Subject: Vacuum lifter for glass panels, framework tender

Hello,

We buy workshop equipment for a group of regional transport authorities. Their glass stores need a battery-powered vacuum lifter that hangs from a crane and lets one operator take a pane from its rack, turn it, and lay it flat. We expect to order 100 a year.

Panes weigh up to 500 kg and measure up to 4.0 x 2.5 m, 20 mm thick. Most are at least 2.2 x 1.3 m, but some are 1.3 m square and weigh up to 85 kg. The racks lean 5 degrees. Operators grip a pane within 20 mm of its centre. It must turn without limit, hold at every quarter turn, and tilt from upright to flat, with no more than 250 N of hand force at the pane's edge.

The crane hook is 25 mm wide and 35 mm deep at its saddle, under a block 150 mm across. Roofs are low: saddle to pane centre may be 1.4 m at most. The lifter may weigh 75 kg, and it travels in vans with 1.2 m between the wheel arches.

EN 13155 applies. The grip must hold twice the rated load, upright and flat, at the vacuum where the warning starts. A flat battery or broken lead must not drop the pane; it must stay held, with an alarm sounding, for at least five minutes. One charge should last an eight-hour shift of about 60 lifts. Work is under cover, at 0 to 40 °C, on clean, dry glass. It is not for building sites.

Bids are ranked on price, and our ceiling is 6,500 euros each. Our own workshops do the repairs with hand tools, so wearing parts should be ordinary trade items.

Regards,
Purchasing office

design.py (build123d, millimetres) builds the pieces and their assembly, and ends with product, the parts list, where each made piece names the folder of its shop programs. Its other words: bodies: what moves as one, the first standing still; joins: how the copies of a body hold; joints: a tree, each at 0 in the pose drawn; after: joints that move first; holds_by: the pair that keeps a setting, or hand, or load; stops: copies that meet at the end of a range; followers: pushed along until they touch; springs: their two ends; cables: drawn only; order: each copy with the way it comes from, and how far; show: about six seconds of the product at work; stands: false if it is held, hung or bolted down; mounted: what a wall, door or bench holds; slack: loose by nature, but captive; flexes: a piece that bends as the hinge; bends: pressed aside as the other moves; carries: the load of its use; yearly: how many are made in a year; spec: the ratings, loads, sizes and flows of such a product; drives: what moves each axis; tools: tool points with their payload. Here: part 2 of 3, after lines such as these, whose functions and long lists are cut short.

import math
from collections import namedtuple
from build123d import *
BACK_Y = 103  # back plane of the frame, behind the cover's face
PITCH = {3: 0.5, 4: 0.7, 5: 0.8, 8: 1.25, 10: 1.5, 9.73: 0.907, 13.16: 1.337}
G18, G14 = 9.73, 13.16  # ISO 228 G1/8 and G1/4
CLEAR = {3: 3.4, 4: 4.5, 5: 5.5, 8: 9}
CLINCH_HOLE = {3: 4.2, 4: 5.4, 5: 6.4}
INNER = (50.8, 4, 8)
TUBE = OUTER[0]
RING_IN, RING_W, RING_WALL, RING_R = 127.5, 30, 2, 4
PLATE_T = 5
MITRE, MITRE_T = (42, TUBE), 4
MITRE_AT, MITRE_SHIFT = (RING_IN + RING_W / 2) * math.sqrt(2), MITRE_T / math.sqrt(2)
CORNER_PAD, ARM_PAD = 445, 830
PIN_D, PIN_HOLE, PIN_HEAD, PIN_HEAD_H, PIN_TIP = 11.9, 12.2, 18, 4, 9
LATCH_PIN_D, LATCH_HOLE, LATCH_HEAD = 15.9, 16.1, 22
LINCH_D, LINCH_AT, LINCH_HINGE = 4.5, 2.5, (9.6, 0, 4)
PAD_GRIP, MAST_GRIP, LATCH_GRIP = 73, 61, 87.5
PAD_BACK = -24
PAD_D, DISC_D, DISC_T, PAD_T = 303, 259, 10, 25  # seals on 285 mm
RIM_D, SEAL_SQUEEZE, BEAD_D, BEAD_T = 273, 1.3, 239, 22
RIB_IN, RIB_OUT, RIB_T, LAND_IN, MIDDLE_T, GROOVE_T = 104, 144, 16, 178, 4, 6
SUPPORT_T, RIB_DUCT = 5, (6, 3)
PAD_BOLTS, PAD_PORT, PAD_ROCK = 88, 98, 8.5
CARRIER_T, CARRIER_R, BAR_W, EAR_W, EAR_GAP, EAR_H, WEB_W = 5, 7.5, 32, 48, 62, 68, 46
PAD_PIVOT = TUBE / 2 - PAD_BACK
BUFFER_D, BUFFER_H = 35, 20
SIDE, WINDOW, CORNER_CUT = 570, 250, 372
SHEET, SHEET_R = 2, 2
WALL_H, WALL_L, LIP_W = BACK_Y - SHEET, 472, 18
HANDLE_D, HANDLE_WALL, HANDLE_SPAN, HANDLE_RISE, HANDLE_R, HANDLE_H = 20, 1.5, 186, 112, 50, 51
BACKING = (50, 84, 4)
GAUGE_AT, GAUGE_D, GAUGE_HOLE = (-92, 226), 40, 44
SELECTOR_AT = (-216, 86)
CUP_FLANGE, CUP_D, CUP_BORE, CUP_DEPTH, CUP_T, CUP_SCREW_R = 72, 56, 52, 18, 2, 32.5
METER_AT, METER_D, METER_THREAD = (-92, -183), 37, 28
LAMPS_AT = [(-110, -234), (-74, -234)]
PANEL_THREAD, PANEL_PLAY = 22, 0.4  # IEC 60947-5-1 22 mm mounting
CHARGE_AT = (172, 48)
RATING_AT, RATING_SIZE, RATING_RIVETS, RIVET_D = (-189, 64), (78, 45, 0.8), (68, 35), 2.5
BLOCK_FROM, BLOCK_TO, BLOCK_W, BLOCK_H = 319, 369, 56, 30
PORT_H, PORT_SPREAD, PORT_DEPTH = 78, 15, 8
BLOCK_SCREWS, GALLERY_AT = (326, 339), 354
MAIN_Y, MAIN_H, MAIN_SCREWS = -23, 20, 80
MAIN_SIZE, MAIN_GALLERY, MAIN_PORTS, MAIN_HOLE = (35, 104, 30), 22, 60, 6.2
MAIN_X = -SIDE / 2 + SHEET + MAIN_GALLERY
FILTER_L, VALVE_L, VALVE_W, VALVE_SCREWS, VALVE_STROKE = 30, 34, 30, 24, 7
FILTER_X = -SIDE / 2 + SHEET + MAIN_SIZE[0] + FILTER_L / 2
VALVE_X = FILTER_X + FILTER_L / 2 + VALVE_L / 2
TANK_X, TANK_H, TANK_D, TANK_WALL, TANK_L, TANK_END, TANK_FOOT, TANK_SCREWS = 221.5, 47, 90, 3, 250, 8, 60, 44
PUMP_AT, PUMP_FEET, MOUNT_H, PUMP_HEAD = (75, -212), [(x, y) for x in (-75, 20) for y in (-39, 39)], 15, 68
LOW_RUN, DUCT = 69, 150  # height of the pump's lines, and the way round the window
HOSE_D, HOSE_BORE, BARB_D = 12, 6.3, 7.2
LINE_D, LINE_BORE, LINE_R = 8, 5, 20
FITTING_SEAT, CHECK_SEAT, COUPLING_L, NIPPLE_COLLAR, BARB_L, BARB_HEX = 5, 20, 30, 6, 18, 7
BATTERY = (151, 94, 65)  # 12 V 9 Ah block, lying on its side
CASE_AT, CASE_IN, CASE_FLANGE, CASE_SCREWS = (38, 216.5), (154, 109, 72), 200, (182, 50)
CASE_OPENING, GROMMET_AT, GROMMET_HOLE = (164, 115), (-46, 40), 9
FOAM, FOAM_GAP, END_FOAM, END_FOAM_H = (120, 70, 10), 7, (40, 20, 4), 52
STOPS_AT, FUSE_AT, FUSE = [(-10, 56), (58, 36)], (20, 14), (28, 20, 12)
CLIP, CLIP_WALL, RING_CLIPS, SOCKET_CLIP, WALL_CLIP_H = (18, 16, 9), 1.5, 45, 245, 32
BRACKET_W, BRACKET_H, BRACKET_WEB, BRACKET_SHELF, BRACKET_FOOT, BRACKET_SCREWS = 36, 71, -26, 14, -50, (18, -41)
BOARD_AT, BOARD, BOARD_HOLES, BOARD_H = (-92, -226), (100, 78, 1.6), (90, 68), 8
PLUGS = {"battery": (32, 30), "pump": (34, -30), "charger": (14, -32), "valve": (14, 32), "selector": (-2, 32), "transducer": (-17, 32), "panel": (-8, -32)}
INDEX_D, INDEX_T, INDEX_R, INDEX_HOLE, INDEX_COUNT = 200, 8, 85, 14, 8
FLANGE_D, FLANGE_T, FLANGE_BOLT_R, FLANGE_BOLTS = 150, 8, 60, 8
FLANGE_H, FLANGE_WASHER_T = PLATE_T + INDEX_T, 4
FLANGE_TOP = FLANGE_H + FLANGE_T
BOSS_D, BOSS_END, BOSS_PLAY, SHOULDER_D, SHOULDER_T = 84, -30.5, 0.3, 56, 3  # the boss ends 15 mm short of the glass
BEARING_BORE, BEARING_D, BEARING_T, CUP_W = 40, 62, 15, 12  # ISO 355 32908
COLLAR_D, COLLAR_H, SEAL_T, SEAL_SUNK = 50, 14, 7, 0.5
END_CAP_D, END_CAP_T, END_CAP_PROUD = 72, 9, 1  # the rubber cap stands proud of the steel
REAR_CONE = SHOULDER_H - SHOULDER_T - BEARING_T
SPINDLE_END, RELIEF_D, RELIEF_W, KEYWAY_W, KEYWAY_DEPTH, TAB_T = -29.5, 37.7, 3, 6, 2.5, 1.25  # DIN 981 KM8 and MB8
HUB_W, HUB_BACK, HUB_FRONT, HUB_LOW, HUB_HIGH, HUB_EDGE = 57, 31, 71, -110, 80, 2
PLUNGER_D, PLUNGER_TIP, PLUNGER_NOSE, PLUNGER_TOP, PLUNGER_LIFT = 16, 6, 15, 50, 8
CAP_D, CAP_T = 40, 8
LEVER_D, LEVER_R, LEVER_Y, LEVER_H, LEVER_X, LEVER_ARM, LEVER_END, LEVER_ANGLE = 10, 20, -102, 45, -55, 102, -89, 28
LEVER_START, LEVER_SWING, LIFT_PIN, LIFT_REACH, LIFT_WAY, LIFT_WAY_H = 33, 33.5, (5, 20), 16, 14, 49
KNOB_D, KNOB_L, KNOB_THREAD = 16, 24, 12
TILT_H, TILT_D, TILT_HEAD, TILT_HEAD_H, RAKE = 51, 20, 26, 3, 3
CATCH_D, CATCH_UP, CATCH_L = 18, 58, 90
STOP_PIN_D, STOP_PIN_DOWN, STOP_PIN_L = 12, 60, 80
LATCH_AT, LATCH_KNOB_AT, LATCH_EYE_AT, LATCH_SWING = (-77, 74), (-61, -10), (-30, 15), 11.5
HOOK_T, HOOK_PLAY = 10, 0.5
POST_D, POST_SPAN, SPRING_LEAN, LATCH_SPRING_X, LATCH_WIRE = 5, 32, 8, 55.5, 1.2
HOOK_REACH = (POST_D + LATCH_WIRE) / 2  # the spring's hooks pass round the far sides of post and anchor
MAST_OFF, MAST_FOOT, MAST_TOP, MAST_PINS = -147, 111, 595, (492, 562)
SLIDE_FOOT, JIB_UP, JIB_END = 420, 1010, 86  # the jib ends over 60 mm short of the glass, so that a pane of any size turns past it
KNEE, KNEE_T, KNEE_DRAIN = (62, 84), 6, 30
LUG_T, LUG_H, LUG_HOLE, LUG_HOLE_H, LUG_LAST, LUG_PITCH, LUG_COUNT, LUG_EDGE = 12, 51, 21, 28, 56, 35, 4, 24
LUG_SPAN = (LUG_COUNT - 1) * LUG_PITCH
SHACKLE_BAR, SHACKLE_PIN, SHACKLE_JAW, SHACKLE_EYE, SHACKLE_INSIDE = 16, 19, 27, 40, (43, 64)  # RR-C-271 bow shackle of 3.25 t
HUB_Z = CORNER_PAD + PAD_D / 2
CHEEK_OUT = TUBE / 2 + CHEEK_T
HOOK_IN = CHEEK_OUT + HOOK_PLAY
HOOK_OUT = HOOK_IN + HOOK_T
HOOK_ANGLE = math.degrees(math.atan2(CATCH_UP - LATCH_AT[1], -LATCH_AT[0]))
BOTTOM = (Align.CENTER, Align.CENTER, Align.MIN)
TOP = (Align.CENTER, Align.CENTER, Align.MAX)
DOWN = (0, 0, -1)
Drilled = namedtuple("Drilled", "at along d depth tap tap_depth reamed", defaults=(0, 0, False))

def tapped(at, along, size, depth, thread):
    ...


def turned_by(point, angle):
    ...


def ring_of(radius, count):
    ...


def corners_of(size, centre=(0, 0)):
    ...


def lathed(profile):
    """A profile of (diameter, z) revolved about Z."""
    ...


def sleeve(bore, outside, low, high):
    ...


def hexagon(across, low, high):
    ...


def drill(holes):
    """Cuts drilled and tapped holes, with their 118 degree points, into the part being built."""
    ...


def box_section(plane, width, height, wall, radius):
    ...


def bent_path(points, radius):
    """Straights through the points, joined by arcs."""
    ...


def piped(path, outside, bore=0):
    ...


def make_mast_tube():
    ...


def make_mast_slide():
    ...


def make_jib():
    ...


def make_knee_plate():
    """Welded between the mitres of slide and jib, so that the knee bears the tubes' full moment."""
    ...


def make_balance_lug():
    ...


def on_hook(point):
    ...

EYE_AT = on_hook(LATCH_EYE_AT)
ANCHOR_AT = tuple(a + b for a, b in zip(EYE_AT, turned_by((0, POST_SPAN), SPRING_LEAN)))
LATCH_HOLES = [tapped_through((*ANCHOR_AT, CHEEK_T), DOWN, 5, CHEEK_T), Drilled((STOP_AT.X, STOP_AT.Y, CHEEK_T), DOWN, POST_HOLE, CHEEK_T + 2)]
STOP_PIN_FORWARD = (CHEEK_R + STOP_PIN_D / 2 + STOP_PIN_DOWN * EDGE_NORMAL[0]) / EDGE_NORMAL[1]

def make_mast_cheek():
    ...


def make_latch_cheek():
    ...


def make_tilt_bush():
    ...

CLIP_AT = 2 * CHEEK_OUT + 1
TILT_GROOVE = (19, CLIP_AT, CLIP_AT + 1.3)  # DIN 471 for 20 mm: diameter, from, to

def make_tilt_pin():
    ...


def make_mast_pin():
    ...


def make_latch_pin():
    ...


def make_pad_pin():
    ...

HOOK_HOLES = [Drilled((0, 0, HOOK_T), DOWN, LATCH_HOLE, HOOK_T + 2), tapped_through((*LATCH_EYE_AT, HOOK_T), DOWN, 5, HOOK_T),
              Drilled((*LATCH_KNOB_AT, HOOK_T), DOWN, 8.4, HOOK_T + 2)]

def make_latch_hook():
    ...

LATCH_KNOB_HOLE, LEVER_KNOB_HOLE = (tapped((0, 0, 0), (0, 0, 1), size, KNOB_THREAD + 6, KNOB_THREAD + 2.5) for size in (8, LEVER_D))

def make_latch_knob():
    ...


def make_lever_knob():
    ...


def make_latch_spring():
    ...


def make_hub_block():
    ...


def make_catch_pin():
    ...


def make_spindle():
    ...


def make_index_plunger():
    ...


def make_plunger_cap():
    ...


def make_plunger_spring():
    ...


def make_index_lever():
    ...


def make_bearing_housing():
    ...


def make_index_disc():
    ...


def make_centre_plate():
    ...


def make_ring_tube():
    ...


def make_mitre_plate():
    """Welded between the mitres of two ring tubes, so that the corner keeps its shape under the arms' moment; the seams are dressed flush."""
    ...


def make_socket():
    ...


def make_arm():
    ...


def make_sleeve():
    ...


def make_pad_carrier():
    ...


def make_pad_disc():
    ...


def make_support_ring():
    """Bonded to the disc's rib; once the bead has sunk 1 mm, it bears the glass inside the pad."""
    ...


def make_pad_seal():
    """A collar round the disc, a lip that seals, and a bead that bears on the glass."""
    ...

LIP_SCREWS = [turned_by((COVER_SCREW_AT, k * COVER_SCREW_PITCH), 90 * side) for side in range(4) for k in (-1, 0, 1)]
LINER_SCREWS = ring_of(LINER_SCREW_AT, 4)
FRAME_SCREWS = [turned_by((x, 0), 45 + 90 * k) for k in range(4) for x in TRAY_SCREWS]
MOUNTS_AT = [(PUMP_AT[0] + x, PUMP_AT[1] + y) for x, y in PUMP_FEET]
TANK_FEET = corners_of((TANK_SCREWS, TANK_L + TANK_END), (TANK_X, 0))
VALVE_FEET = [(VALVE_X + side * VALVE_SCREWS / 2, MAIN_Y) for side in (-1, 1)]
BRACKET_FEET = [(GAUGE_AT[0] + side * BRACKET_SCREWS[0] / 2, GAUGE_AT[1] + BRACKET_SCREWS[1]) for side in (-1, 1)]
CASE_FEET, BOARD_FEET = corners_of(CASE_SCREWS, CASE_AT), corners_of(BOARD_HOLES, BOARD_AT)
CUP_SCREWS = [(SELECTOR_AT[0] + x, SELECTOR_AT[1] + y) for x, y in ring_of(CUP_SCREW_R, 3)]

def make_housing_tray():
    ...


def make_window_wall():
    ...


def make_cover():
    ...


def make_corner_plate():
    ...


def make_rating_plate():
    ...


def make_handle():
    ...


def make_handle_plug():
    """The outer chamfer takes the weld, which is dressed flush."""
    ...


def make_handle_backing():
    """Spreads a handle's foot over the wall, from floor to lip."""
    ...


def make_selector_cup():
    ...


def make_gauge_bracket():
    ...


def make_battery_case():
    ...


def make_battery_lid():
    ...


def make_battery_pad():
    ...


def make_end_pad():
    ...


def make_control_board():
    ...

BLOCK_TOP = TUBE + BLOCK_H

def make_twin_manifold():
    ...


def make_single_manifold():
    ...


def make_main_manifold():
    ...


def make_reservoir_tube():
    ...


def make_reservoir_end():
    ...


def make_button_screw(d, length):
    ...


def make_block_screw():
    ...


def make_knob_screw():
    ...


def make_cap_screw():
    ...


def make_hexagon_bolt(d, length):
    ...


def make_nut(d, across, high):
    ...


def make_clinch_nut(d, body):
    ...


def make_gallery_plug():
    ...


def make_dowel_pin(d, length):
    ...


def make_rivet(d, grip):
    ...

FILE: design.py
def make_linch_pin():
    with BuildPart() as part:
        with Locations((-6, 0, 0)):
            Cylinder(LINCH_D / 2, 30, rotation=(0, 90, 0))
        with Locations((LINCH_HINGE[0], 0, 2.2)):
            Box(7, 8, 9.2)
        with Locations(Plane(LINCH_HINGE, z_dir=(0, 1, 0))):
            Hole(1.5)
    return part.part


def make_linch_ring():
    with BuildPart() as part:
        with Locations((-4, 0, 4)):
            Torus(14, 1.2)
        with Locations(LINCH_HINGE):
            Box(7, 6.6, 4, mode=Mode.SUBTRACT)
    return part.part


def make_circlip(groove, outside, thickness):
    with BuildPart() as part:
        with BuildSketch():
            Circle(outside / 2)
            Circle(groove[0] / 2, mode=Mode.SUBTRACT)
            Rectangle(outside, 2, align=(Align.MIN, Align.CENTER), mode=Mode.SUBTRACT)
        extrude(amount=thickness)
    return part.part


def make_shackle():
    leg, bow, neck = (SHACKLE_JAW + SHACKLE_BAR) / 2, (SHACKLE_INSIDE[0] + SHACKLE_BAR) / 2, SHACKLE_BAR
    flare = math.acos((leg + neck) / (bow + neck))
    waist = SHACKLE_PIN / 2 + SHACKLE_INSIDE[1] - SHACKLE_INSIDE[0] / 2 - (bow + neck) * math.sin(flare)
    with BuildLine() as path:
        edge = Line((leg, SHACKLE_PIN / 2 + 2), (leg, waist))
        for radius, angle in ((neck, -flare), (bow, math.pi + 2 * flare), (neck, -flare)):
            edge = JernArc(edge @ 1, edge % 1, radius, math.degrees(angle))
        Line(edge @ 1, (-leg, SHACKLE_PIN / 2 + 2))
    with BuildPart() as part:
        add(piped(Plane.XZ * path.wire(), SHACKLE_BAR - 0.2))
        for side in (-1, 1):
            with Locations(Plane((side * leg, 0, 0), z_dir=(1, 0, 0))):
                Cylinder(SHACKLE_EYE / 2, SHACKLE_BAR)
                Hole(SHACKLE_PIN / 2 + (0.2 if side > 0 else 0), SHACKLE_BAR / 2)
    return part.part


SHACKLE_HALF = SHACKLE_JAW / 2 + SHACKLE_BAR


def make_shackle_pin():
    end, d = SHACKLE_HALF, SHACKLE_PIN
    with BuildPart() as part:
        add(lathed([(0, -end - 1), (d - 2, -end - 1), (d, -end), (d, end), (d + 8, end), (d + 8, end + 5), (0, end + 5)]))
        with Locations((0, 0, end + 13)):
            Cylinder(12, 8, rotation=(90, 0, 0))
            Cylinder(4, 8, rotation=(90, 0, 0), mode=Mode.SUBTRACT)
    return part.part


# ---------------------------------------------------------------- bought: bearings
def make_bearing_cone():
    return lathed([(BEARING_BORE + 1.2, 0), (51, 0), (51, -2), (57.4, -2), (57.4, CUP_W - BEARING_T), (53.4, -BEARING_T), (BEARING_BORE, -BEARING_T), (BEARING_BORE, -0.6)])


def make_bearing_cup():
    return lathed([(57.5, CUP_W - BEARING_T), (BEARING_D, CUP_W - BEARING_T), (BEARING_D, 0.6 - BEARING_T), (BEARING_D - 1.2, -BEARING_T), (53.5, -BEARING_T)])


def make_shaft_seal():
    return lathed([(COLLAR_D, 1), (COLLAR_D + 4, 1), (COLLAR_D + 4, 5), (BEARING_D - 4, 5), (BEARING_D - 4, 0), (BEARING_D, 0), (BEARING_D, SEAL_T), (COLLAR_D, SEAL_T)])


def make_end_cap():
    return lathed([(0, 0), (END_CAP_D, 0), (END_CAP_D, END_CAP_T), (END_CAP_D - 4, END_CAP_T), (END_CAP_D - 4, 1.5), (0, 1.5)])


def make_tab_washer():
    with BuildPart() as part:
        add(sleeve(BEARING_BORE + 0.2, 62, 0, TAB_T))
        with Locations((0, BEARING_BORE / 2, 0)):
            Box(KEYWAY_W - 0.4, 2 * KEYWAY_DEPTH - 0.4, TAB_T, align=BOTTOM)
        with PolarLocations(30, 13):
            Box(8, 7, 4, mode=Mode.SUBTRACT)
    return part.part


def make_locknut():
    with BuildPart() as part:
        add(lathed([(BEARING_BORE, 0), (50, 0), (58, -2), (58, -9), (BEARING_BORE, -9)]))
        with PolarLocations(29, 4):
            Box(5, 6, 20, mode=Mode.SUBTRACT)
    return part.part


# ---------------------------------------------------------------- bought: vacuum parts
def fitting(profile, across, low, high, bore):
    """A turned fitting with a hexagon; bore is its passage, as (diameter, z)."""
    with BuildPart() as part:
        add(lathed([(0, profile[0][1]), *profile, (0, profile[-1][1])]))
        add(hexagon(across, low, high))
        add(lathed([(0, bore[0][1]), *bore, (0, bore[-1][1])]), mode=Mode.SUBTRACT)
    return part.part


def push_in(seat):
    return fitting([(G18, -6), (G18, 0), (13, 0), (13, seat + 11), (10, seat + 11), (10, seat + 13), (13, seat + 13), (13, seat + 15)], 14, 0, 7,
                   [(LINE_BORE, -6), (LINE_BORE, seat), (LINE_D, seat), (LINE_D, seat + 15)])


def make_tube_fitting():
    return push_in(FITTING_SEAT)


def make_check_valve():
    return push_in(CHECK_SEAT)


def make_coupling():
    return fitting([(G18, -6.5), (G18, 0), (13, 0), (13, 12), (16, 12), (16, 17), (14.5, 18), (14.5, 23), (16, 24), (16, COUPLING_L - 1), (14, COUPLING_L)], 14, 0, 8,
                   [(5, -6.5), (5, COUPLING_L - 14), (8, COUPLING_L - 14), (8, COUPLING_L)])


def make_coupling_plug():
    end = NIPPLE_COLLAR + BARB_L
    return lathed([(4.5, -14), (7, -14), (8, -13), (8, 0), (11, 0), (11, NIPPLE_COLLAR), (BARB_D, NIPPLE_COLLAR), (BARB_D, end - 2), (5.5, end), (4.5, end)])


def make_pad_barb():
    end = BARB_HEX + BARB_L
    return fitting([(G14, -8), (G14, 0), (BARB_D, 0), (BARB_D, end - 2), (5.5, end)], 17, 0, BARB_HEX, [(9, -8), (4.5, -4), (4.5, end)])


def make_inlet_screen():
    with BuildPart() as part:
        Cylinder(G14 / 2, 2, align=BOTTOM)
        Hole(1.2)
        with PolarLocations(3.1, 6):
            Hole(1.2)
    return part.part


def band_clamp(d, width, lock):
    with BuildPart() as part:
        add(sleeve(d, d + 1.4, 0, width))
        with Locations((0, -d / 2 - 3.3, width / 2)):
            Cylinder(3, lock, rotation=(0, 90, 0))
            Box(lock / 2, 6.4, width - 1)
    return part.part


def make_hose_clip():
    return band_clamp(HOSE_D, 8, 16)


def make_pad_band():
    return band_clamp(RIM_D, 8, 28)


def pad_hose(start, through, end):
    """From a coupling's barb, in a loop over the frame, down on to a pad's barb."""
    start, end = Vector(*start, PORT_H), Vector(*end, PAD_BACK + BARB_HEX)
    leaves, arrives = start + (BARB_L + 1, 0, 0), end + (0, 0, BARB_L + 1)
    loop = Edge.make_spline([leaves, *map(Vector, through), arrives], [Vector(1, 0, 0), Vector(DOWN)], scale=False)
    return piped(Wire([Edge.make_line(start, leaves), loop, Edge.make_line(arrives, end)]), HOSE_D, HOSE_BORE)


HOSE_FROM = BLOCK_TO + COUPLING_L + NIPPLE_COLLAR


def make_side_hose():
    return pad_hose((HOSE_FROM, -PORT_SPREAD), [(475, -24, 88), (501, -62, 97), (482, -103, 72)], (CORNER_PAD, -PAD_PORT))


def make_end_hose():
    return pad_hose((HOSE_FROM, 0), [(480, -11, 88), (512, -56, 92), (486, -101, 70)], (CORNER_PAD, -PAD_PORT))


def make_arm_hose():
    return pad_hose((HOSE_FROM, PORT_SPREAD), [(510, 8, 92), (610, 6, 122), (715, 35, 145), (795, 81, 100)], (ARM_PAD, PAD_PORT))


def line(points, radius=LINE_R):
    return piped(bent_path(points, radius), LINE_D, LINE_BORE)


RING_PORT = turned_by((BLOCK_FROM - FITTING_SEAT, -PORT_SPREAD), 45)
RING_TURN = DUCT - (RING_PORT[0] - RING_PORT[1])


def make_ring_line():
    x, y = RING_PORT
    return line([(x, -y, PORT_H), (DUCT, -RING_TURN, PORT_H), (DUCT, RING_TURN, PORT_H), (x, y, PORT_H)])


def feed_line(side):
    y = MAIN_Y + side * MAIN_PORTS / 2
    return line([(MAIN_X, y, MAIN_H + MAIN_SIZE[2] / 2 + FITTING_SEAT), (MAIN_X, y, PORT_H), (-DUCT, y, PORT_H), (-DUCT, side * RING_TURN, PORT_H),
                 (-RING_PORT[0], side * RING_PORT[1], PORT_H)])


def make_left_feed_line():
    return feed_line(1)


def make_lower_feed_line():
    return feed_line(-1)


ELBOW_DROP, ELBOW_SEAT = 16, 8


def make_gauge_line():
    x, y, h = *GAUGE_AT, BRACKET_H - SHEET - ELBOW_DROP
    return line([(MAIN_X, MAIN_Y + MAIN_SIZE[1] / 2 + FITTING_SEAT, MAIN_H), (MAIN_X, 80, MAIN_H), (MAIN_X, 146, LOW_RUN), (-181, y, LOW_RUN), (-162, y, LOW_RUN),
                 (-135, y, h), (x - ELBOW_SEAT, y, h)])


TANK_FACE = TANK_L / 2 + TANK_END


def make_valve_line():
    return line([(VALVE_X, MAIN_Y + VALVE_W / 2 + FITTING_SEAT, MAIN_H), (VALVE_X, 30, MAIN_H), (-172, 58, 42), (-172, 108, LOW_RUN), (-135, 145, LOW_RUN),
                 (125, 145, LOW_RUN), (165, 185, LOW_RUN), (TANK_X, 185, LOW_RUN), (TANK_X, TANK_FACE + FITTING_SEAT, LOW_RUN)])


def make_pump_line():
    return line([(TANK_X, -TANK_FACE - CHECK_SEAT, LOW_RUN), (TANK_X, PUMP_AT[1], LOW_RUN), (PUMP_AT[0] + PUMP_HEAD / 2 + FITTING_SEAT, PUMP_AT[1], LOW_RUN)], 2 * LINE_R)


def make_pump():
    """Foot, crankcase, motor, diaphragm head with its four screws, and exhaust silencer."""
    port = LOW_RUN - MOUNT_H
    with BuildPart() as part:
        with BuildSketch():
            with Locations((-27, 0)):
                RectangleRounded(116, 94, 8)
            with Locations(PUMP_FEET):
                Circle(CLEAR[4] / 2, mode=Mode.SUBTRACT)
        extrude(amount=3)
        with BuildSketch():
            RectangleRounded(58, 58, 6)
        extrude(amount=45)
        with BuildSketch(Plane.XY.offset(45)):
            RectangleRounded(PUMP_HEAD, PUMP_HEAD - 2, 10)
        extrude(amount=26)
        with Locations((0, 0, 71)), GridLocations(52, 50, 2, 2):
            Cylinder(4, 3, align=BOTTOM)
        with Locations(Plane((-28, 0, 30), z_dir=(-1, 0, 0))):
            Cylinder(26, 80, align=BOTTOM)
        with Locations(Plane((-PUMP_HEAD / 2, 0, 64), z_dir=(-1, 0, 0))):
            Cylinder(6, 22, align=BOTTOM)
        drill([tapped((PUMP_HEAD / 2, 0, port), (-1, 0, 0), G18, 24, PORT_DEPTH)])
    return part.part


def make_pump_mount():
    return lathed([(0, 7), (4, 7), (4, 0), (15, 0), (15, MOUNT_H), (4, MOUNT_H), (4, MOUNT_H - 6), (0, MOUNT_H - 6)])


def make_filter():
    """Ported body with a screw-on bowl."""
    with BuildPart() as part:
        Box(FILTER_L, 26, 24)
        Cylinder(G18 / 2, FILTER_L + 12, rotation=(0, 90, 0))
        add(hexagon(24, 12, 32))
        add(lathed([(0, 32), (21, 32), (21, 42, 5), (0, 42)]))
        Cylinder(LINE_BORE / 2, FILTER_L + 12, rotation=(0, 90, 0), mode=Mode.SUBTRACT)
    return part.part


SPOOL_D, SPOOL_LOW, SPOOL_HIGH = 12, -12, 30


def make_release_valve():
    """Pads on -x, reservoir on +y, vent on +x; the two coils and their holding magnet stand on top."""
    with BuildPart() as part:
        Box(VALVE_L, VALVE_W, 2 * MAIN_H)
        with BuildSketch(Plane.XY.offset(MAIN_H)):
            RectangleRounded(28, 28, 5)
        extrude(amount=32)
        with Locations((0, 0, SPOOL_LOW)):
            Cylinder(SPOOL_D / 2, SPOOL_HIGH - SPOOL_LOW + VALVE_STROKE, align=BOTTOM, mode=Mode.SUBTRACT)
        drill([Drilled((-VALVE_L / 2, 0, 0), (1, 0, 0), 5, VALVE_L / 2, G18, 7), Drilled((0, VALVE_W / 2, 0), (0, -1, 0), 5, VALVE_W / 2, G18, 7),
               Drilled((VALVE_L / 2, 0, SPOOL_LOW + 3), (-1, 0, 0), 4, VALVE_L / 2), Drilled((0, 0, MAIN_H + 32), DOWN, 2, 20),
               *[Drilled((side * VALVE_SCREWS / 2, 0, -MAIN_H), (0, 0, 1), 4, 7) for side in (-1, 1)]])
    return part.part


def make_valve_spool():
    """Down, it joins pads and reservoir; lifted, it shuts the reservoir and vents the pads. Without current it stays where it is."""
    with BuildPart() as part:
        with Locations((0, 0, SPOOL_LOW)):
            Cylinder(SPOOL_D / 2 - 0.02, SPOOL_HIGH - SPOOL_LOW, align=BOTTOM)
        add(piped(bent_path([(-SPOOL_D, 0, 0), (0, 0, 0), (0, SPOOL_D, 0)], 4), 5), mode=Mode.SUBTRACT)
        add(piped(bent_path([(-SPOOL_D, 0, -VALVE_STROKE), (0, 0, -VALVE_STROKE), (0, 0, 2 * SPOOL_LOW)], 3), 4), mode=Mode.SUBTRACT)
    return part.part


def make_transducer():
    return fitting([(G18, -6), (G18, 0), (18, 0), (18, 38), (10, 38), (10, 46)], 19, 0, 9, [(3, -6), (3, 4)])


def make_gauge():
    face = BACK_Y - BRACKET_H
    with BuildPart() as part:
        add(lathed([(0, 4), (3, 4), (3, -10), (G18, -10), (G18, 8), (GAUGE_D, 8, 2), (GAUGE_D, face, 1), (GAUGE_D - 4, face), (GAUGE_D - 4, face - 3), (0, face - 3)]))
        add(make_nut(8, 14, 8))
    return part.part


def make_gauge_dial():
    with BuildPart() as part:
        Cylinder(GAUGE_D / 2 - 2, 1.5, align=BOTTOM)
        with BuildSketch(Plane.XY.offset(1.5)):
            with PolarLocations(14.5, 11, -45, 297):
                Rectangle(4, 0.8)
        extrude(amount=-0.4, mode=Mode.SUBTRACT)
        with BuildSketch(Plane.XY.offset(1.5)):
            Polygon((-4, -1.2), (12, -0.3), (12, 0.3), (-4, 1.2), align=None, rotation=-45)
            Circle(2.2)
        extrude(amount=0.8)
    return part.part


def make_gauge_elbow():
    with BuildPart() as part:
        Box(15, 15, ELBOW_DROP + 8, align=TOP)
        with Locations(Plane((0, 0, -ELBOW_DROP), z_dir=(-1, 0, 0))):
            Cylinder(6.5, ELBOW_SEAT + 15, align=BOTTOM)
        drill([Drilled((0, 0, 0), DOWN, 7, ELBOW_DROP + 3.5, G18, 9), Drilled((-ELBOW_SEAT - 15, 0, -ELBOW_DROP), (1, 0, 0), LINE_BORE, ELBOW_SEAT + 15, LINE_D, 15)])
    return part.part


# ---------------------------------------------------------------- bought: electrics
def make_battery():
    with BuildPart() as part:
        Box(*BATTERY, align=BOTTOM)
        fillet(part.edges(), 3)
        with Locations([(22 - BATTERY[0] / 2, -BATTERY[1] / 2 - 3, BATTERY[2] / 2 + side * 20) for side in (-1, 1)]):
            Box(0.8, 6, 6.3)  # 6.3 mm tabs
    return part.part


def make_fuse_holder():
    with BuildPart() as part:
        with BuildSketch():
            RectangleRounded(*FUSE[:2], 2)
        extrude(amount=FUSE[2])
    return part.part


def make_cable_clip():
    with BuildPart() as part:
        extrude(box_section(Plane((0, 0, CLIP[2] / 2), x_dir=(1, 0, 0), z_dir=(0, 1, 0)), CLIP[0], CLIP[2], CLIP_WALL, 2), CLIP[1] / 2, both=True)
    return part.part


def make_grommet():
    return lathed([(5.5, -1.5), (12, -1.5), (12, 0), (GROMMET_HOLE, 0), (GROMMET_HOLE, SHEET), (12, SHEET), (12, SHEET + 1.5), (5.5, SHEET + 1.5)])


def make_selector():
    return lathed([(0, -42), (20, -42), (20, -16), (PANEL_THREAD, -16), (PANEL_THREAD, 0), (30, 0), (30, 4), (28, 6), (12, 6), (12, -6), (0, -6)])


def make_selector_knob():
    with BuildPart() as part:
        add(lathed([(0, -6), (11.9, -6), (11.9, 6.1), (24, 6.1), (23, 10), (0, 10)]))
        with BuildSketch(Plane.XY.offset(9)):
            SlotOverall(27, 7)
        extrude(amount=10)
        fillet(part.edges().group_by(Axis.Z)[-1], 1.5)
    return part.part


def make_lamp_holder():
    return lathed([(0, -38), (18, -38), (18, -16), (PANEL_THREAD, -16), (PANEL_THREAD, 0), (28, 0), (28, 1.5), (24, 3), (20, 3), (20, 1), (0, 1)])


def make_lens():
    return lathed([(0, 1), (20, 1), (20, 5.5, 2.4), (0, 5.5)])


def make_charge_meter():
    with BuildPart() as part:
        add(lathed([(0, -36), (24, -36), (24, -24), (METER_THREAD, -24), (METER_THREAD, 0), (METER_D, 0), (METER_D, 4, 2), (0, 4)]))
        with Locations((0, 0, 4)):
            Box(22, 11, 1, mode=Mode.SUBTRACT)
    return part.part


def make_charging_socket():
    return lathed([(0, -20), (17, -20), (17, -12), (PANEL_THREAD, -12), (PANEL_THREAD, 0), (32, 0), (32, 3), (24, 3), (24, 5), (27, 5), (27, 15, 2), (0, 15)])


# ---------------------------------------------------------------- places
def toward(at, z, x=None):
    return Plane(at, x_dir=x, z_dir=z).location


FACE = toward((0, BACK_Y, HUB_Z), (0, -1, 0), (1, 0, 0))
BOX = FACE * Rot(0, 0, 45)
CORNERS = [FACE * Rot(0, 0, 90 * k) for k in range(4)]  # right, top, left, bottom
SIDES = [BOX * Rot(0, 0, 90 * k) for k in range(4)]
ARMS, ENDS = CORNERS[::2], CORNERS[1::2]
TILT = Pos(0, BACK_Y - TILT_H, HUB_Z)
MAST = TILT * Rot(RAKE, 0, 0)
LUG = MAST * Pos(0, LUG_LAST - LUG_SPAN, JIB_UP + INNER[0] / 2)
HANG = Pos((LUG * Pos(0, LUG_SPAN, LUG_HOLE_H)).position)
LEVER = FACE * Pos(0, LEVER_Y, LEVER_H)
CASE = BOX * Pos(*CASE_AT, -2 * SHEET)
VALVE = BOX * Pos(VALVE_X, MAIN_Y, MAIN_H)
MAIN = BOX * Pos(MAIN_X, MAIN_Y, MAIN_H)
SELECTOR = BOX * Pos(*SELECTOR_AT, BACK_Y - CUP_DEPTH)
CHARGE = BOX * toward((CHARGE_AT[0], -SIDE / 2, CHARGE_AT[1]), (0, -1, 0))
RATING = BOX * toward((RATING_AT[0], -SIDE / 2, RATING_AT[1]), (0, -1, 0), (1, 0, 0))
OVER = Rot(180, 0, 0)
PADS = [*[c * Pos(CORNER_PAD, 0, PAD_BACK) for c in CORNERS], *[c * Pos(ARM_PAD, 0, PAD_BACK) * Rot(0, 0, 180) for c in ARMS]]
PAD_PINS = [p * toward((0, -way * PAD_GRIP / 2, PAD_PIVOT), (0, way, 0), (-1, 0, 0)) for p, way in zip(PADS, (1, -1, -1, -1, -1, 1))]
MAST_PINS_AT = [MAST * toward((-MAST_GRIP / 2, MAST_OFF, z), (1, 0, 0), (0, 0, 1)) for z in MAST_PINS]
LATCH_PIN = TILT * toward((HOOK_OUT + HOOK_PLAY / 2, *LATCH_AT), (-1, 0, 0), (0, 0, 1))
SPRING_HOOK = TILT * Pos(LATCH_SPRING_X, *EYE_AT) * Rot(SPRING_LEAN, 0, 0) * Pos(0, 0, -HOOK_REACH) * Rot(0, 0, 90)
COUPLINGS = [*[c * toward((BLOCK_TO, 0 if k % 2 else -PORT_SPREAD, PORT_H), (1, 0, 0), (0, -1, 0)) for k, c in enumerate(CORNERS)],
             *[c * toward((BLOCK_TO, PORT_SPREAD, PORT_H), (1, 0, 0), (0, -1, 0)) for c in ARMS]]
FITTINGS = [*[c * toward((BLOCK_FROM, y, PORT_H), (-1, 0, 0), (0, 1, 0)) for c in CORNERS for y in (-PORT_SPREAD, PORT_SPREAD)],
            *[MAIN * Pos(0, side * MAIN_PORTS / 2, MAIN_SIZE[2] / 2) for side in (1, -1)],
            MAIN * toward((0, MAIN_SIZE[1] / 2, 0), (0, 1, 0)),
            VALVE * toward((0, VALVE_W / 2, 0), (0, 1, 0)),
            BOX * toward((TANK_X, TANK_FACE, LOW_RUN), (0, 1, 0), (1, 0, 0)),
            BOX * toward((PUMP_AT[0] + PUMP_HEAD / 2, PUMP_AT[1], LOW_RUN), (1, 0, 0))]
HANDLE_FEET = [s * toward((SIDE / 2, end * HANDLE_SPAN / 2, HANDLE_H), (1, 0, 0), (0, 1, 0)) for s in SIDES[1::2] for end in (-1, 1)]
CABLE_CLIPS = [*[BOX * Pos(-RING_IN - RING_W / 2, side * RING_CLIPS, TUBE) for side in (1, -1)], CORNERS[2] * Pos(SOCKET_CLIP, 0, TUBE),
               BOX * toward((0, SHEET - SIDE / 2, WALL_CLIP_H), (0, 1, 0), (0, 0, 1))]
LINCH_PINS = [*[p * Pos(0, 0, PAD_GRIP + LINCH_AT) for p in PAD_PINS], *[p * Pos(0, 0, MAST_GRIP + LINCH_AT) for p in MAST_PINS_AT],
              LATCH_PIN * Pos((LATCH_PIN_D - PIN_D) / 2, 0, LATCH_GRIP + LINCH_AT)]


def across(x, at=(0, 0), way=1):
    """A place beside the hub block whose z runs along the tilt pin."""
    return TILT * toward((x, *at), (way, 0, 0), (0, 1, 0))


if __name__ == "__main__":
    bush, mast_pin, linch_pin, linch_ring = make_tilt_bush(), make_mast_pin(), make_linch_pin(), make_linch_ring()
    ring_tube, socket, arm, end_sleeve, window_wall = make_ring_tube(), make_socket(), make_arm(), make_sleeve(), make_window_wall()
    carrier, disc, seal, band, barb, screen, pad_pin = make_pad_carrier(), make_pad_disc(), make_pad_seal(), make_pad_band(), make_pad_barb(), make_inlet_screen(), make_pad_pin()
    twin, single, corner_plate, gallery_plug = make_twin_manifold(), make_single_manifold(), make_corner_plate(), make_gallery_plug()
    coupling, coupling_plug, tube_fitting, hose_clip = make_coupling(), make_coupling_plug(), make_tube_fitting(), make_hose_clip()
    side_hose, end_hose, arm_hose, ring_line = make_side_hose(), make_end_hose(), make_arm_hose(), make_ring_line()
    handle, handle_plug, cone, cup, mount = make_handle(), make_handle_plug(), make_bearing_cone(), make_bearing_cup(), make_pump_mount()
    lamp_holder, lens, panel_nut, backing, cable_clip = make_lamp_holder(), make_lens(), make_nut(PANEL_THREAD, 27, 4), make_handle_backing(), make_cable_clip()
    bolt_m8, flange_bolt, flange_washer, block_screw = make_hexagon_bolt(8, 16), make_hexagon_bolt(8, 25), sleeve(8.4, 21, 0, FLANGE_WASHER_T), make_block_screw()
    screw_m5, short_m5, screw_m4, screw_m3 = make_button_screw(5, 10), make_button_screw(5, 8), make_button_screw(4, 8), make_button_screw(3, 8)
    wide_washer, washer_m4, standoff = sleeve(8.4, 24, 0, 2), sleeve(4.3, 12, 0, 1), sleeve(3, CLINCH_HOLE[3], 0, BOARD_H + SHEET)
    clinch_m5, clinch_m4, thin_nut, cup_nut = make_clinch_nut(5, 8.7), make_clinch_nut(4, 7.9), make_nut(5, 8, 2.7), make_nut(3, 5.5, 2.4)
    buffer, battery_stop = sleeve(BUFFER_D / 2, BUFFER_D, 0, BUFFER_H), Cylinder(10, CASE_IN[1] - BATTERY[1], align=TOP)
    support_ring, rivet, mitre_plate = make_support_ring(), make_rivet(RIVET_D, SHEET + RATING_SIZE[2]), make_mitre_plate()
    bearings = [FACE * Pos(0, 0, COLLAR_H), FACE * Pos(0, 0, REAR_CONE) * OVER]
    pad_bolts = [p * Pos(*at, CARRIER_T) for p in PADS for at in corners_of((PAD_BOLTS, PAD_BOLTS))]
    block_screws = [c * Pos(x, 0, BLOCK_TOP) for c in CORNERS for x in BLOCK_SCREWS]
    handle_bolts = [p * Pos(0, 0, -SHEET) * OVER for p in HANDLE_FEET]

    assembly = Compound(children=[
        HANG * make_shackle(),  # Shackle-1
        HANG * Rot(0, 90, 0) * make_shackle_pin(),  # Shackle pin-1
        LUG * toward((-LUG_T / 2, 0, 0), (1, 0, 0), (0, 1, 0)) * make_balance_lug(),  # Balance lug-1
        MAST * Pos(0, MAST_OFF, JIB_UP) * make_jib(),  # Jib-1
        MAST * toward((0, MAST_OFF, JIB_UP), (0, 1, 1), (1, 0, 0)) * Pos(0, 0, -KNEE_T / 2) * make_knee_plate(),  # Knee plate-1
        MAST * Pos(0, MAST_OFF, 0) * make_mast_slide(),  # Mast slide-1
        MAST * Pos(0, MAST_OFF, 0) * make_mast_tube(),  # Mast tube-1
        *[p * mast_pin for p in MAST_PINS_AT],  # Mast pin
        across(TUBE / 2) * make_latch_cheek(),  # Latch cheek-1
        across(-CHEEK_OUT) * make_mast_cheek(),  # Mast cheek-1
        *[across(side * TUBE / 2, way=side) * bush for side in (1, -1)],  # Tilt bush
        across(CLIP_AT / 2, way=-1) * make_tilt_pin(),  # Tilt pin-1
        across(-CLIP_AT / 2 - 0.05, way=-1) * make_circlip(TILT_GROOVE, 25, 1.2),  # Circlip-1
        LATCH_PIN * make_latch_pin(),  # Latch pin-1
        across(HOOK_IN, LATCH_AT) * Rot(0, 0, HOOK_ANGLE) * make_latch_hook(),  # Latch hook-1
        across(HOOK_IN, on_hook(LATCH_KNOB_AT), -1) * make_knob_screw(),  # Knob screw-1
        across(HOOK_OUT, on_hook(LATCH_KNOB_AT)) * make_latch_knob(),  # Latch knob-1
        across(TUBE / 2 + 30, ANCHOR_AT) * make_hexagon_bolt(5, 30),  # Spring anchor-1
        across(TUBE / 2 + 30, EYE_AT) * make_hexagon_bolt(5, 30),  # Spring post-1
        *[p * thin_nut for p in (across(CHEEK_OUT, ANCHOR_AT), across(HOOK_OUT, EYE_AT))],  # Anchor nut
        SPRING_HOOK * make_latch_spring(),  # Latch spring-1
        FACE * make_hub_block(),  # Hub block-1
        across(CATCH_L / 2 - CHEEK_OUT, (0, CATCH_UP)) * make_catch_pin(),  # Catch pin-1
        across(-STOP_PIN_L / 2, (-STOP_PIN_FORWARD, -STOP_PIN_DOWN)) * make_dowel_pin(STOP_PIN_D, STOP_PIN_L),  # Stop pin-1
        FACE * make_spindle(),  # Spindle-1
        FACE * Pos(0, -INDEX_R, 0) * make_index_plunger(),  # Index plunger-1
        FACE * Pos(0, -INDEX_R, PLUNGER_TOP) * make_plunger_spring(),  # Plunger spring-1
        FACE * Pos(0, -INDEX_R, HUB_FRONT) * make_plunger_cap(),  # Plunger cap-1
        FACE * Pos(0, -INDEX_R, HUB_FRONT + CAP_T) * make_cap_screw(),  # Cap screw-1
        LEVER * Rot(LEVER_ANGLE, 0, 0) * make_index_lever(),  # Index lever-1
        LEVER * Rot(LEVER_ANGLE, 0, 0) * toward((LEVER_END + KNOB_THREAD, LEVER_ARM, 0), (-1, 0, 0)) * make_lever_knob(),  # Lever knob-1

        LEVER * toward((0, LIFT_REACH - LIFT_PIN[1], 0), (0, 1, 0)) * make_dowel_pin(*LIFT_PIN),  # Lifting pin-1
        *[p * cone for p in bearings],  # Bearing cone
        *[p * cup for p in bearings],  # Bearing cup
        FACE * Pos(0, 0, REAR_CONE - TAB_T) * make_tab_washer(),  # Tab washer-1
        FACE * Pos(0, 0, REAR_CONE - TAB_T) * make_locknut(),  # Locknut-1
        FACE * Pos(0, 0, FLANGE_TOP - SEAL_SUNK - SEAL_T) * make_shaft_seal(),  # Shaft seal-1
        FACE * Pos(0, 0, BOSS_END - END_CAP_PROUD) * make_end_cap(),  # End cap-1
        FACE * make_bearing_housing(),  # Bearing housing-1
        FACE * Pos(0, 0, PLATE_T) * make_index_disc(),  # Index disc-1
        *[FACE * Pos(*at, 0) * OVER * flange_washer for at in ring_of(FLANGE_BOLT_R, FLANGE_BOLTS)],  # Flange washer
        *[FACE * Pos(*at, -FLANGE_WASHER_T) * OVER * flange_bolt for at in ring_of(FLANGE_BOLT_R, FLANGE_BOLTS)],  # Flange bolt
        BOX * make_centre_plate(),  # Centre plate-1
        *[s * Pos(0, RING_IN + RING_W / 2, TUBE / 2) * ring_tube for s in SIDES],  # Ring tube
        *[c * toward((MITRE_AT, MITRE_T / 2, TUBE / 2), (0, -1, 0), (1, 0, 0)) * mitre_plate for c in CORNERS],  # Mitre plate
        *[c * Pos(0, 0, TUBE / 2) * socket for c in CORNERS],  # Socket
        *[c * Pos(0, 0, TUBE / 2) * arm for c in ARMS],  # Arm
        *[c * Pos(ARM_PAD, 0, TUBE / 2) * end_sleeve for c in ARMS],  # Sleeve
        *[p * pad_pin for p in PAD_PINS],  # Pad pin
        *[p * linch_pin for p in LINCH_PINS],  # Linch pin
        *[p * linch_ring for p in LINCH_PINS],  # Linch ring
        *[p * carrier for p in PADS],  # Pad carrier
        *[p * disc for p in PADS],  # Pad disc
        *[p * seal for p in PADS],  # Pad seal
        *[p * Pos(0, 0, -RIB_T - SUPPORT_T) * support_ring for p in PADS],  # Support ring
        *[p * Pos(0, 0, -DISC_T) * band for p in PADS],  # Pad band
        *[p * Pos(0, 0, CARRIER_T) * buffer for p in PADS],  # Pad buffer
        *[p * Pos(0, -PAD_PORT, 0) * barb for p in PADS],  # Pad barb
        *[p * Pos(0, -PAD_PORT, -DISC_T) * screen for p in PADS],  # Inlet screen
        *[p * wide_washer for p in pad_bolts],  # Wide washer
        *[p * Pos(0, 0, 2) * bolt_m8 for p in pad_bolts],  # Pad bolt
        BOX * make_housing_tray(),  # Housing tray-1
        *[BOX * Pos(*at, -SHEET) * OVER * screw_m4 for at in FRAME_SCREWS],  # Tray screw
        *[s * window_wall for s in SIDES],  # Window wall
        *[BOX * Pos(*at, WALL_H - SHEET) * OVER * clinch_m5 for at in LIP_SCREWS + LINER_SCREWS],  # Clinch nut
        *[BOX * Pos(*at, 0) * clinch_m5 for at in CASE_FEET],  # Clinch nut
        BOX * Pos(0, 0, WALL_H) * make_cover(),  # Cover-1
        *[BOX * Pos(*at, BACK_Y) * short_m5 for at in LIP_SCREWS + LINER_SCREWS],  # Cover screw
        RATING * make_rating_plate(),  # Rating plate-1
        *[RATING * Pos(*at, RATING_SIZE[2]) * rivet for at in corners_of(RATING_RIVETS)],  # Plate rivet
        *[s * Pos(SIDE / 2, 0, HANDLE_H) * handle for s in SIDES[1::2]],  # Handle
        *[p * handle_plug for p in HANDLE_FEET],  # Handle plug
        *[p * backing for p in handle_bolts],  # Handle backing
        *[p * Pos(0, 0, BACKING[2]) * bolt_m8 for p in handle_bolts],  # Handle bolt
        *[c * twin for c in ARMS],  # Twin manifold
        *[c * single for c in ENDS],  # Single manifold
        *[c * toward((GALLERY_AT, BLOCK_W / 2, PORT_H), (0, 1, 0)) * gallery_plug for c in CORNERS],  # Gallery plug
        *[p * washer_m4 for p in block_screws],  # Block washer
        *[p * Pos(0, 0, 1) * block_screw for p in block_screws],  # Block screw
        *[c * toward((BLOCK_TO, 0, PORT_H), (1, 0, 0), (0, 1, 0)) * corner_plate for c in ENDS],  # Corner plate
        *[p * coupling for p in COUPLINGS],  # Coupling
        *[p * Pos(0, 0, COUPLING_L) * coupling_plug for p in COUPLINGS],  # Coupling plug
        *[p * Pos(0, 0, COUPLING_L + NIPPLE_COLLAR + 3) * hose_clip for p in COUPLINGS],  # Hose clip
        *[p * Pos(0, -PAD_PORT, BARB_HEX + 3) * hose_clip for p in PADS],  # Hose clip
        *[c * side_hose for c in ARMS],  # Side hose
        *[c * end_hose for c in ENDS],  # End hose
        *[c * arm_hose for c in ARMS],  # Arm hose
        *[p * tube_fitting for p in FITTINGS],  # Tube fitting
        *[SIDES[k] * ring_line for k in (3, 0, 1)],  # Ring line
        BOX * make_left_feed_line(),  # Left feed line-1
        BOX * make_lower_feed_line(),  # Lower feed line-1
        BOX * make_gauge_line(),  # Gauge line-1
        BOX * make_valve_line(),  # Valve line-1
        BOX * make_pump_line(),  # Pump line-1
        MAIN * make_main_manifold(),  # Main manifold-1
        *[BOX * toward((-SIDE / 2, MAIN_Y + side * MAIN_SCREWS / 2, MAIN_H), (-1, 0, 0)) * screw_m5 for side in (-1, 1)],  # Manifold screw
        MAIN * toward((0, -MAIN_SIZE[1] / 2, 0), (0, -1, 0), (1, 0, 0)) * make_transducer(),  # Transducer-1
        BOX * Pos(FILTER_X, MAIN_Y, MAIN_H) * make_filter(),  # Filter-1
        VALVE * make_release_valve(),  # Release valve-1
        VALVE * make_valve_spool(),  # Valve spool-1
        BOX * toward((TANK_X, 0, TANK_H), (0, 1, 0)) * make_reservoir_tube(),  # Reservoir tube-1
        *[BOX * toward((TANK_X, side * TANK_L / 2, TANK_H), (0, side, 0), (-side, 0, 0)) * make_reservoir_end() for side in (1, -1)],  # Reservoir end
        BOX * toward((TANK_X, -TANK_FACE, LOW_RUN), (0, -1, 0), (1, 0, 0)) * make_check_valve(),  # Check valve-1
        BOX * Pos(*PUMP_AT, MOUNT_H) * make_pump(),  # Pump-1
        *[BOX * Pos(*at, 0) * mount for at in MOUNTS_AT],  # Pump mount
        *[BOX * Pos(*at, MOUNT_H + 3) * screw_m4 for at in MOUNTS_AT],  # Pump screw
        *[BOX * Pos(*at, -SHEET) * OVER * screw_m4 for at in MOUNTS_AT + TANK_FEET + VALVE_FEET + BRACKET_FEET],  # Floor screw
        BOX * Pos(*GAUGE_AT, 0) * make_gauge_bracket(),  # Gauge bracket-1
        *[BOX * Pos(*at, SHEET) * clinch_m4 for at in BRACKET_FEET],  # Bracket nut
        BOX * Pos(*GAUGE_AT, BRACKET_H) * make_gauge(),  # Gauge-1
        BOX * Pos(*GAUGE_AT, BACK_Y - 3) * make_gauge_dial(),  # Gauge dial-1
        BOX * Pos(*GAUGE_AT, BRACKET_H - SHEET) * make_gauge_elbow(),  # Gauge elbow-1
        BOX * Pos(*GAUGE_AT, BRACKET_H - SHEET - 9.1) * sleeve(5, 9.5, 0, 1.2),  # Gauge washer-1
        CASE * make_battery_case(),  # Battery case-1
        CASE * Pos((CASE_IN[0] - BATTERY[0]) / 2, (CASE_IN[1] - BATTERY[1]) / 2, FOAM_GAP) * make_battery(),  # Battery-1
        CASE * toward((-CASE_IN[0] / 2, (CASE_IN[1] - BATTERY[1]) / 2, END_FOAM_H), (1, 0, 0), (0, 1, 0)) * make_end_pad(),  # End pad-1
        *[CASE * toward((x, -CASE_IN[1] / 2, z), (0, -1, 0)) * battery_stop for x, z in STOPS_AT],  # Battery stop
        CASE * toward((FUSE_AT[0], -CASE_IN[1] / 2, FUSE_AT[1]), (0, 1, 0), (1, 0, 0)) * make_fuse_holder(),  # Fuse holder-1
        *[p * cable_clip for p in CABLE_CLIPS],  # Cable clip
        CASE * toward((-CASE_IN[0] / 2 - SHEET, *GROMMET_AT), (1, 0, 0)) * make_grommet(),  # Grommet-1
        CASE * make_battery_pad(),  # Battery pad-1
        CASE * Pos(0, 0, -SHEET) * make_battery_lid(),  # Battery lid-1
        *[BOX * Pos(*at, -3 * SHEET) * OVER * screw_m5 for at in CASE_FEET],  # Case screw
        *[BOX * Pos(*at, -SHEET) * standoff for at in BOARD_FEET],  # Standoff
        BOX * Pos(*BOARD_AT, BOARD_H) * make_control_board(),  # Control board-1
        *[BOX * Pos(*at, BOARD_H + BOARD[2]) * screw_m3 for at in BOARD_FEET],  # Board screw
        BOX * Pos(*SELECTOR_AT, BACK_Y) * make_selector_cup(),  # Selector cup-1
        *[BOX * Pos(*at, BACK_Y + CUP_T) * screw_m3 for at in CUP_SCREWS],  # Cup screw
        *[BOX * Pos(*at, WALL_H) * OVER * cup_nut for at in CUP_SCREWS],  # Cup nut
        SELECTOR * make_selector(),  # Selector-1
        SELECTOR * make_selector_knob(),  # Selector knob-1
        *[BOX * Pos(*at, BACK_Y) * lamp_holder for at in LAMPS_AT],  # Lamp holder
        BOX * Pos(*LAMPS_AT[0], BACK_Y) * lens,  # Red lens-1
        BOX * Pos(*LAMPS_AT[1], BACK_Y) * lens,  # Green lens-1
        BOX * Pos(*METER_AT, BACK_Y) * make_charge_meter(),  # Charge meter-1
        BOX * Pos(*METER_AT, WALL_H) * OVER * make_nut(METER_THREAD, 34, 6),  # Meter nut-1
        CHARGE * make_charging_socket(),  # Charging socket-1
        *[p * Pos(0, 0, -SHEET) * OVER * panel_nut for p in (*[BOX * Pos(*at, BACK_Y) for at in LAMPS_AT], SELECTOR, CHARGE)],  # Panel nut
    ])


# ---------------------------------------------------------------- product
def point(place, *at):
    return [round(v, 3) for v in (place * Pos(*at) if at else place).position]


def way(place, *direction):
    return [round(v, 6) for v in (place * Pos(*(direction or (0, 0, 1)))).position - place.position]


def copies(name, last, first=1):
    return [f"{name}-{k}" for k in range(first, last + 1)]


def made(names, material, finish):
    return {name: {"folder": name.lower().replace(" ", "_"), "material": material, "finish": finish, **({"threads": THREADS[name]} if name in THREADS else {})}
            for name in names.split(", ")}


def bought(name, material, finish, grams, *threads, **more):
    return {"bought": name, "material": material, "finish": finish, "grams": grams, **({"threads": list(threads)} if threads else {}), **more}


def male(d, start, end, pitch=None):
    return {"male": True, "d": d, "pitch": pitch or PITCH[d], "from": [0, 0, start], "to": [0, 0, end]}


def female(d, start, end, pitch=None):
    return {**male(d, start, end, pitch), "male": False}


def threads_of(holes):
    return [{"male": False, "d": h.tap, "pitch": PITCH[h.tap], "from": list(h.at), "to": list(Vector(h.at) + Vector(h.along) * h.tap_depth)} for h in holes if h.tap]


def put(names, direction=None, travel=30):
    step = {"put": [names] if isinstance(names, str) else names}
    return {**step, "from": direction, "travel": travel} if direction else step


def group(name, *steps):
    return {"group": name, "steps": list(steps)}


def freed(latch, swing, *moves):
    return [{"move": move, "seconds": seconds} for move, seconds in (({latch: swing}, 0.1), *moves, ({latch: 0}, 0.1))]


def laid(name):
    # A hose is bent along its way by hand and pushed home at both ends
    return {"put": [name], "in_place": "threaded"}


YELLOW, ZINC, STAINLESS, NICKEL, BLACK, RUBBER = "#e8c000 paint", "zinc steel", "stainless steel", "chrome", "black plastic", "black rubber"
RED, S355, ALLOY = "red plastic", "structural steel S355", "alloy steel 42CrMo4"
FRONT, BEHIND, LEFT, RIGHT, ABOVE, BELOW = [0, -1, 0], [0, 1, 0], [-1, 0, 0], [1, 0, 0], [0, 0, 1], [0, 0, -1]
THREADS = {"Index lever": [{**male(LEVER_D, 0, 0), "from": [LEVER_END, LEVER_ARM, 0], "to": [LEVER_END + KNOB_THREAD, LEVER_ARM, 0]}],
           "Latch knob": threads_of([LATCH_KNOB_HOLE]), "Lever knob": threads_of([LEVER_KNOB_HOLE]),
           "Latch cheek": threads_of(LATCH_HOLES), "Latch hook": threads_of(HOOK_HOLES)}
SIX = range(1, 7)
PAD_TUBES = [*copies("Socket", 4), *copies("Sleeve", 2)]
HOSES = ["Side hose-1", "End hose-1", "Side hose-2", "End hose-2", "Arm hose-1", "Arm hose-2"]
BLOCKS = ["Twin manifold-1", "Single manifold-1", "Twin manifold-2", "Single manifold-2"]
LINES = {"Ring line-1": ("Tube fitting-8", "Tube fitting-1"), "Ring line-2": ("Tube fitting-2", "Tube fitting-3"), "Ring line-3": ("Tube fitting-4", "Tube fitting-5"),
         "Left feed line-1": ("Tube fitting-9", "Tube fitting-6"), "Lower feed line-1": ("Tube fitting-10", "Tube fitting-7"),
         "Gauge line-1": ("Tube fitting-11", "Gauge elbow-1"), "Valve line-1": ("Tube fitting-12", "Tube fitting-13"), "Pump line-1": ("Check valve-1", "Tube fitting-14")}
BEARING, SHACKLE, LINCH = "tapered roller bearing 32908 (40 x 62 x 15)", "bow shackle 3.25 t with screw pin", "linch pin 4.5 mm with spring clip"
SOLENOID, SWITCH = "3/2 latching solenoid vacuum valve G1/8 12 V 6 W, two coils", "selector switch 22 mm 12 V 3 A, on - off - push and turn to release"
LAMP, GAUGE, COUPLER = "LED signal lamp 22 mm 12 V 0.25 W", "vacuum gauge 40 mm, -100 to 0 kPa, G1/8 at the back", "shut-off quick coupling DN5 G1/8 with hose plug"


def linch_steps(k):
    # The pin goes in with its hinged ring standing open, and the ring then swings down over the clevis pin's end
    return [put(f"Linch pin-{k}", way(LINCH_PINS[k - 1], 1, 0, 0)), put(f"Linch ring-{k}", way(LINCH_PINS[k - 1]))]


def pad_steps(k):
    return [group(f"pad {k}", put(f"Pad disc-{k}"), put(f"Pad barb-{k}", FRONT), put(f"Inlet screen-{k}", BEHIND), put(f"Support ring-{k}", BEHIND),
                  put(f"Pad seal-{k}", BEHIND), put(f"Pad band-{k}", FRONT), put(f"Pad carrier-{k}", FRONT), put(copies("Wide washer", 4 * k, 4 * k - 3), FRONT, 80),
                  put(copies("Pad bolt", 4 * k, 4 * k - 3), FRONT, 90), put(f"Pad buffer-{k}", FRONT, 80)),
            put(f"@pad {k}", BEHIND, 90), put(f"Pad pin-{k}", way(PAD_PINS[k - 1], *DOWN), 95), *linch_steps(k)]


def block_steps(k):
    corner = CORNERS[k - 1]
    return [group(f"corner block {k}", put(BLOCKS[k - 1]), put(f"Gallery plug-{k}", way(corner, 0, 1, 0)),
                  put(copies("Tube fitting", 2 * k, 2 * k - 1), way(corner, -1, 0, 0))), put(f"@corner block {k}", FRONT, 60)]


def cable(d, finish, leaves, places, arrives):
    """Through places of the housing, with its direction at both ends."""
    places = [Vector(p) for p in places]
    headings = [leaves, *[((b - a).normalized() + (c - b).normalized()).normalized() for a, b, c in zip(places, places[1:], places[2:])], arrives]
    return {"d": d, "finish": finish, "through": [["frame", point(BOX, *p), way(BOX, *h)] for p, h in zip(places, headings)]}


def lead(d, plug, start, heading, *through, finish="grey plastic", pin=0):
    """A lead that ends in its keyed socket on the board; pin is a single wire's place in the socket."""
    end = (BOARD_AT[0] + PLUGS[plug][0] + pin, BOARD_AT[1] + PLUGS[plug][1], BOARD_H + BOARD[2] + 1)
    return cable(d, finish, heading, (start, *through, end), DOWN)


def battery_run(side):
    """Out of the grommet, through a bow that lets the battery come out, and through two clips round the window; the two wires lie side by side."""
    y, h, ring, s = CASE_AT[1] + GROMMET_AT[0], GROMMET_AT[1] - 2 * SHEET, -RING_IN - RING_W / 2, 1.35 * side
    return [(-36, y, h + s - 0.3), (-41, y, h + s), (-49, y + 1, h + s), (-60, 186, h + s), (-59, 214, 42 + s), (-58, 226 - s, 64), (-62, 200, 86 - s), (-95, 165, 89 - s),
            (-134 + s, 136, 90 - s), (ring + s, 95, 76), *[(ring + s, k * RING_CLIPS, TUBE + 4.5) for k in (1.4, 1, -1, -1.4)], (ring + s, -95, 76),
            (-134 + s, -136 + s, 90), (-90, -162 + s, 88), (-60 + s, -196 + s, 55)]


def over_socket(place):
    """Over the bottom socket, in one of three places."""
    return [(*turned_by((SOCKET_CLIP + 4.4 * place, y), 225), TUBE + h) for y, h in ((-36, 7), (-12, 4.5), (12, 4.5), (36, 7))]


product = {
    "name": "Battery vacuum lifter for glass, six pads, 500 kg",
    "yearly": 100,
    "pieces": {
        **made("Mast tube, Mast slide, Knee plate, Jib, Balance lug, Mast cheek, Latch cheek, Hub block, Bearing housing, Index disc, Arm, Pad carrier", S355, ZINC),
        **made("Centre plate, Ring tube, Mitre plate, Socket, Sleeve", S355, YELLOW),
        **made("Tilt pin, Catch pin, Mast pin, Latch pin, Pad pin, Index plunger, Index lever, Latch hook", ALLOY, ZINC),
        **made("Spindle", ALLOY, "blackened steel"),
        **made("Tilt bush", "phosphor bronze", "bronze"),
        **made("Latch spring, Plunger spring", "stainless steel 304", STAINLESS),
        **made("Handle, Handle plug", "stainless steel 304", STAINLESS),
        **made("Plunger cap, Latch knob, Lever knob", "stainless steel 303", STAINLESS),
        **made("Pad seal, Support ring", "rubber EPDM", RUBBER),
        **made("Pad disc, Twin manifold, Single manifold, Main manifold, Reservoir tube, Reservoir end, Selector cup, Handle backing", "aluminium 6061-T6", "aluminium"),
        **made("Housing tray, Window wall, Cover, Corner plate, Battery lid", "aluminium 5052-H32", YELLOW),
        **made("Battery case, Gauge bracket, Rating plate", "aluminium 5052-H32", "aluminium"),
        **made("Battery pad, End pad", "foam", RUBBER),
        **made("Control board", "FR4", "green plastic"),
        "Shackle": bought(SHACKLE, "steel", ZINC, 470, {**female(SHACKLE_PIN, 0, 0, 2.54), "from": [-SHACKLE_HALF, 0, 0], "to": [-SHACKLE_JAW / 2, 0, 0]}),
        "Shackle pin": bought(SHACKLE, "steel", ZINC, 180, male(SHACKLE_PIN, -SHACKLE_HALF - 1, 3 - SHACKLE_JAW / 2, 2.54)),
        "Linch pin": bought(LINCH, "steel", ZINC, 7),
        "Linch ring": bought(LINCH, "spring steel", ZINC, 3),
        "Lifting pin": bought("hardened dowel pin ISO 8734 5 x 20", "steel", "steel", 3),
        "Stop pin": bought("hardened stainless dowel pin ISO 8734 12 x 80", "stainless steel 420", STAINLESS, 70),
        "Circlip": bought("circlip DIN 471 20 x 1.2", "spring steel", "blackened steel", 2),
        "Bearing cone": bought(BEARING, "steel", "steel", 110),
        "Bearing cup": bought(BEARING, "steel", "steel", 50),
        "Tab washer": bought("tab washer DIN 5406 MB8", "steel", "steel", 12),
        "Locknut": bought("locknut DIN 981 KM8 M40 x 1.5", "steel", "steel", 85, female(40, 0, -9, 1.5)),
        "Shaft seal": bought("shaft seal 50 x 62 x 7", "rubber NBR", RUBBER, 12),
        "End cap": bought("sealing end cap 72 x 9", "rubber NBR", RUBBER, 32),
        "Pad band": bought("worm-drive band clamp 260-280 x 8", "stainless steel 304", STAINLESS, 45),
        "Pad buffer": bought("hollow rubber buffer 35 x 20", "rubber NR", RUBBER, 18),
        "Pad barb": bought("hose barb G1/4 x 6", "brass", NICKEL, 20, male(G14, 0, -8)),
        "Inlet screen": bought("push-in inlet screen for G1/4", "PA6", BLACK, 0.3),
        "Coupling": bought(COUPLER, "brass", NICKEL, 30, male(G18, 0, -6.5)),
        "Coupling plug": bought(COUPLER, "brass", NICKEL, 10),
        "Hose clip": bought("worm-drive hose clip 8-16", "stainless steel 304", STAINLESS, 6),
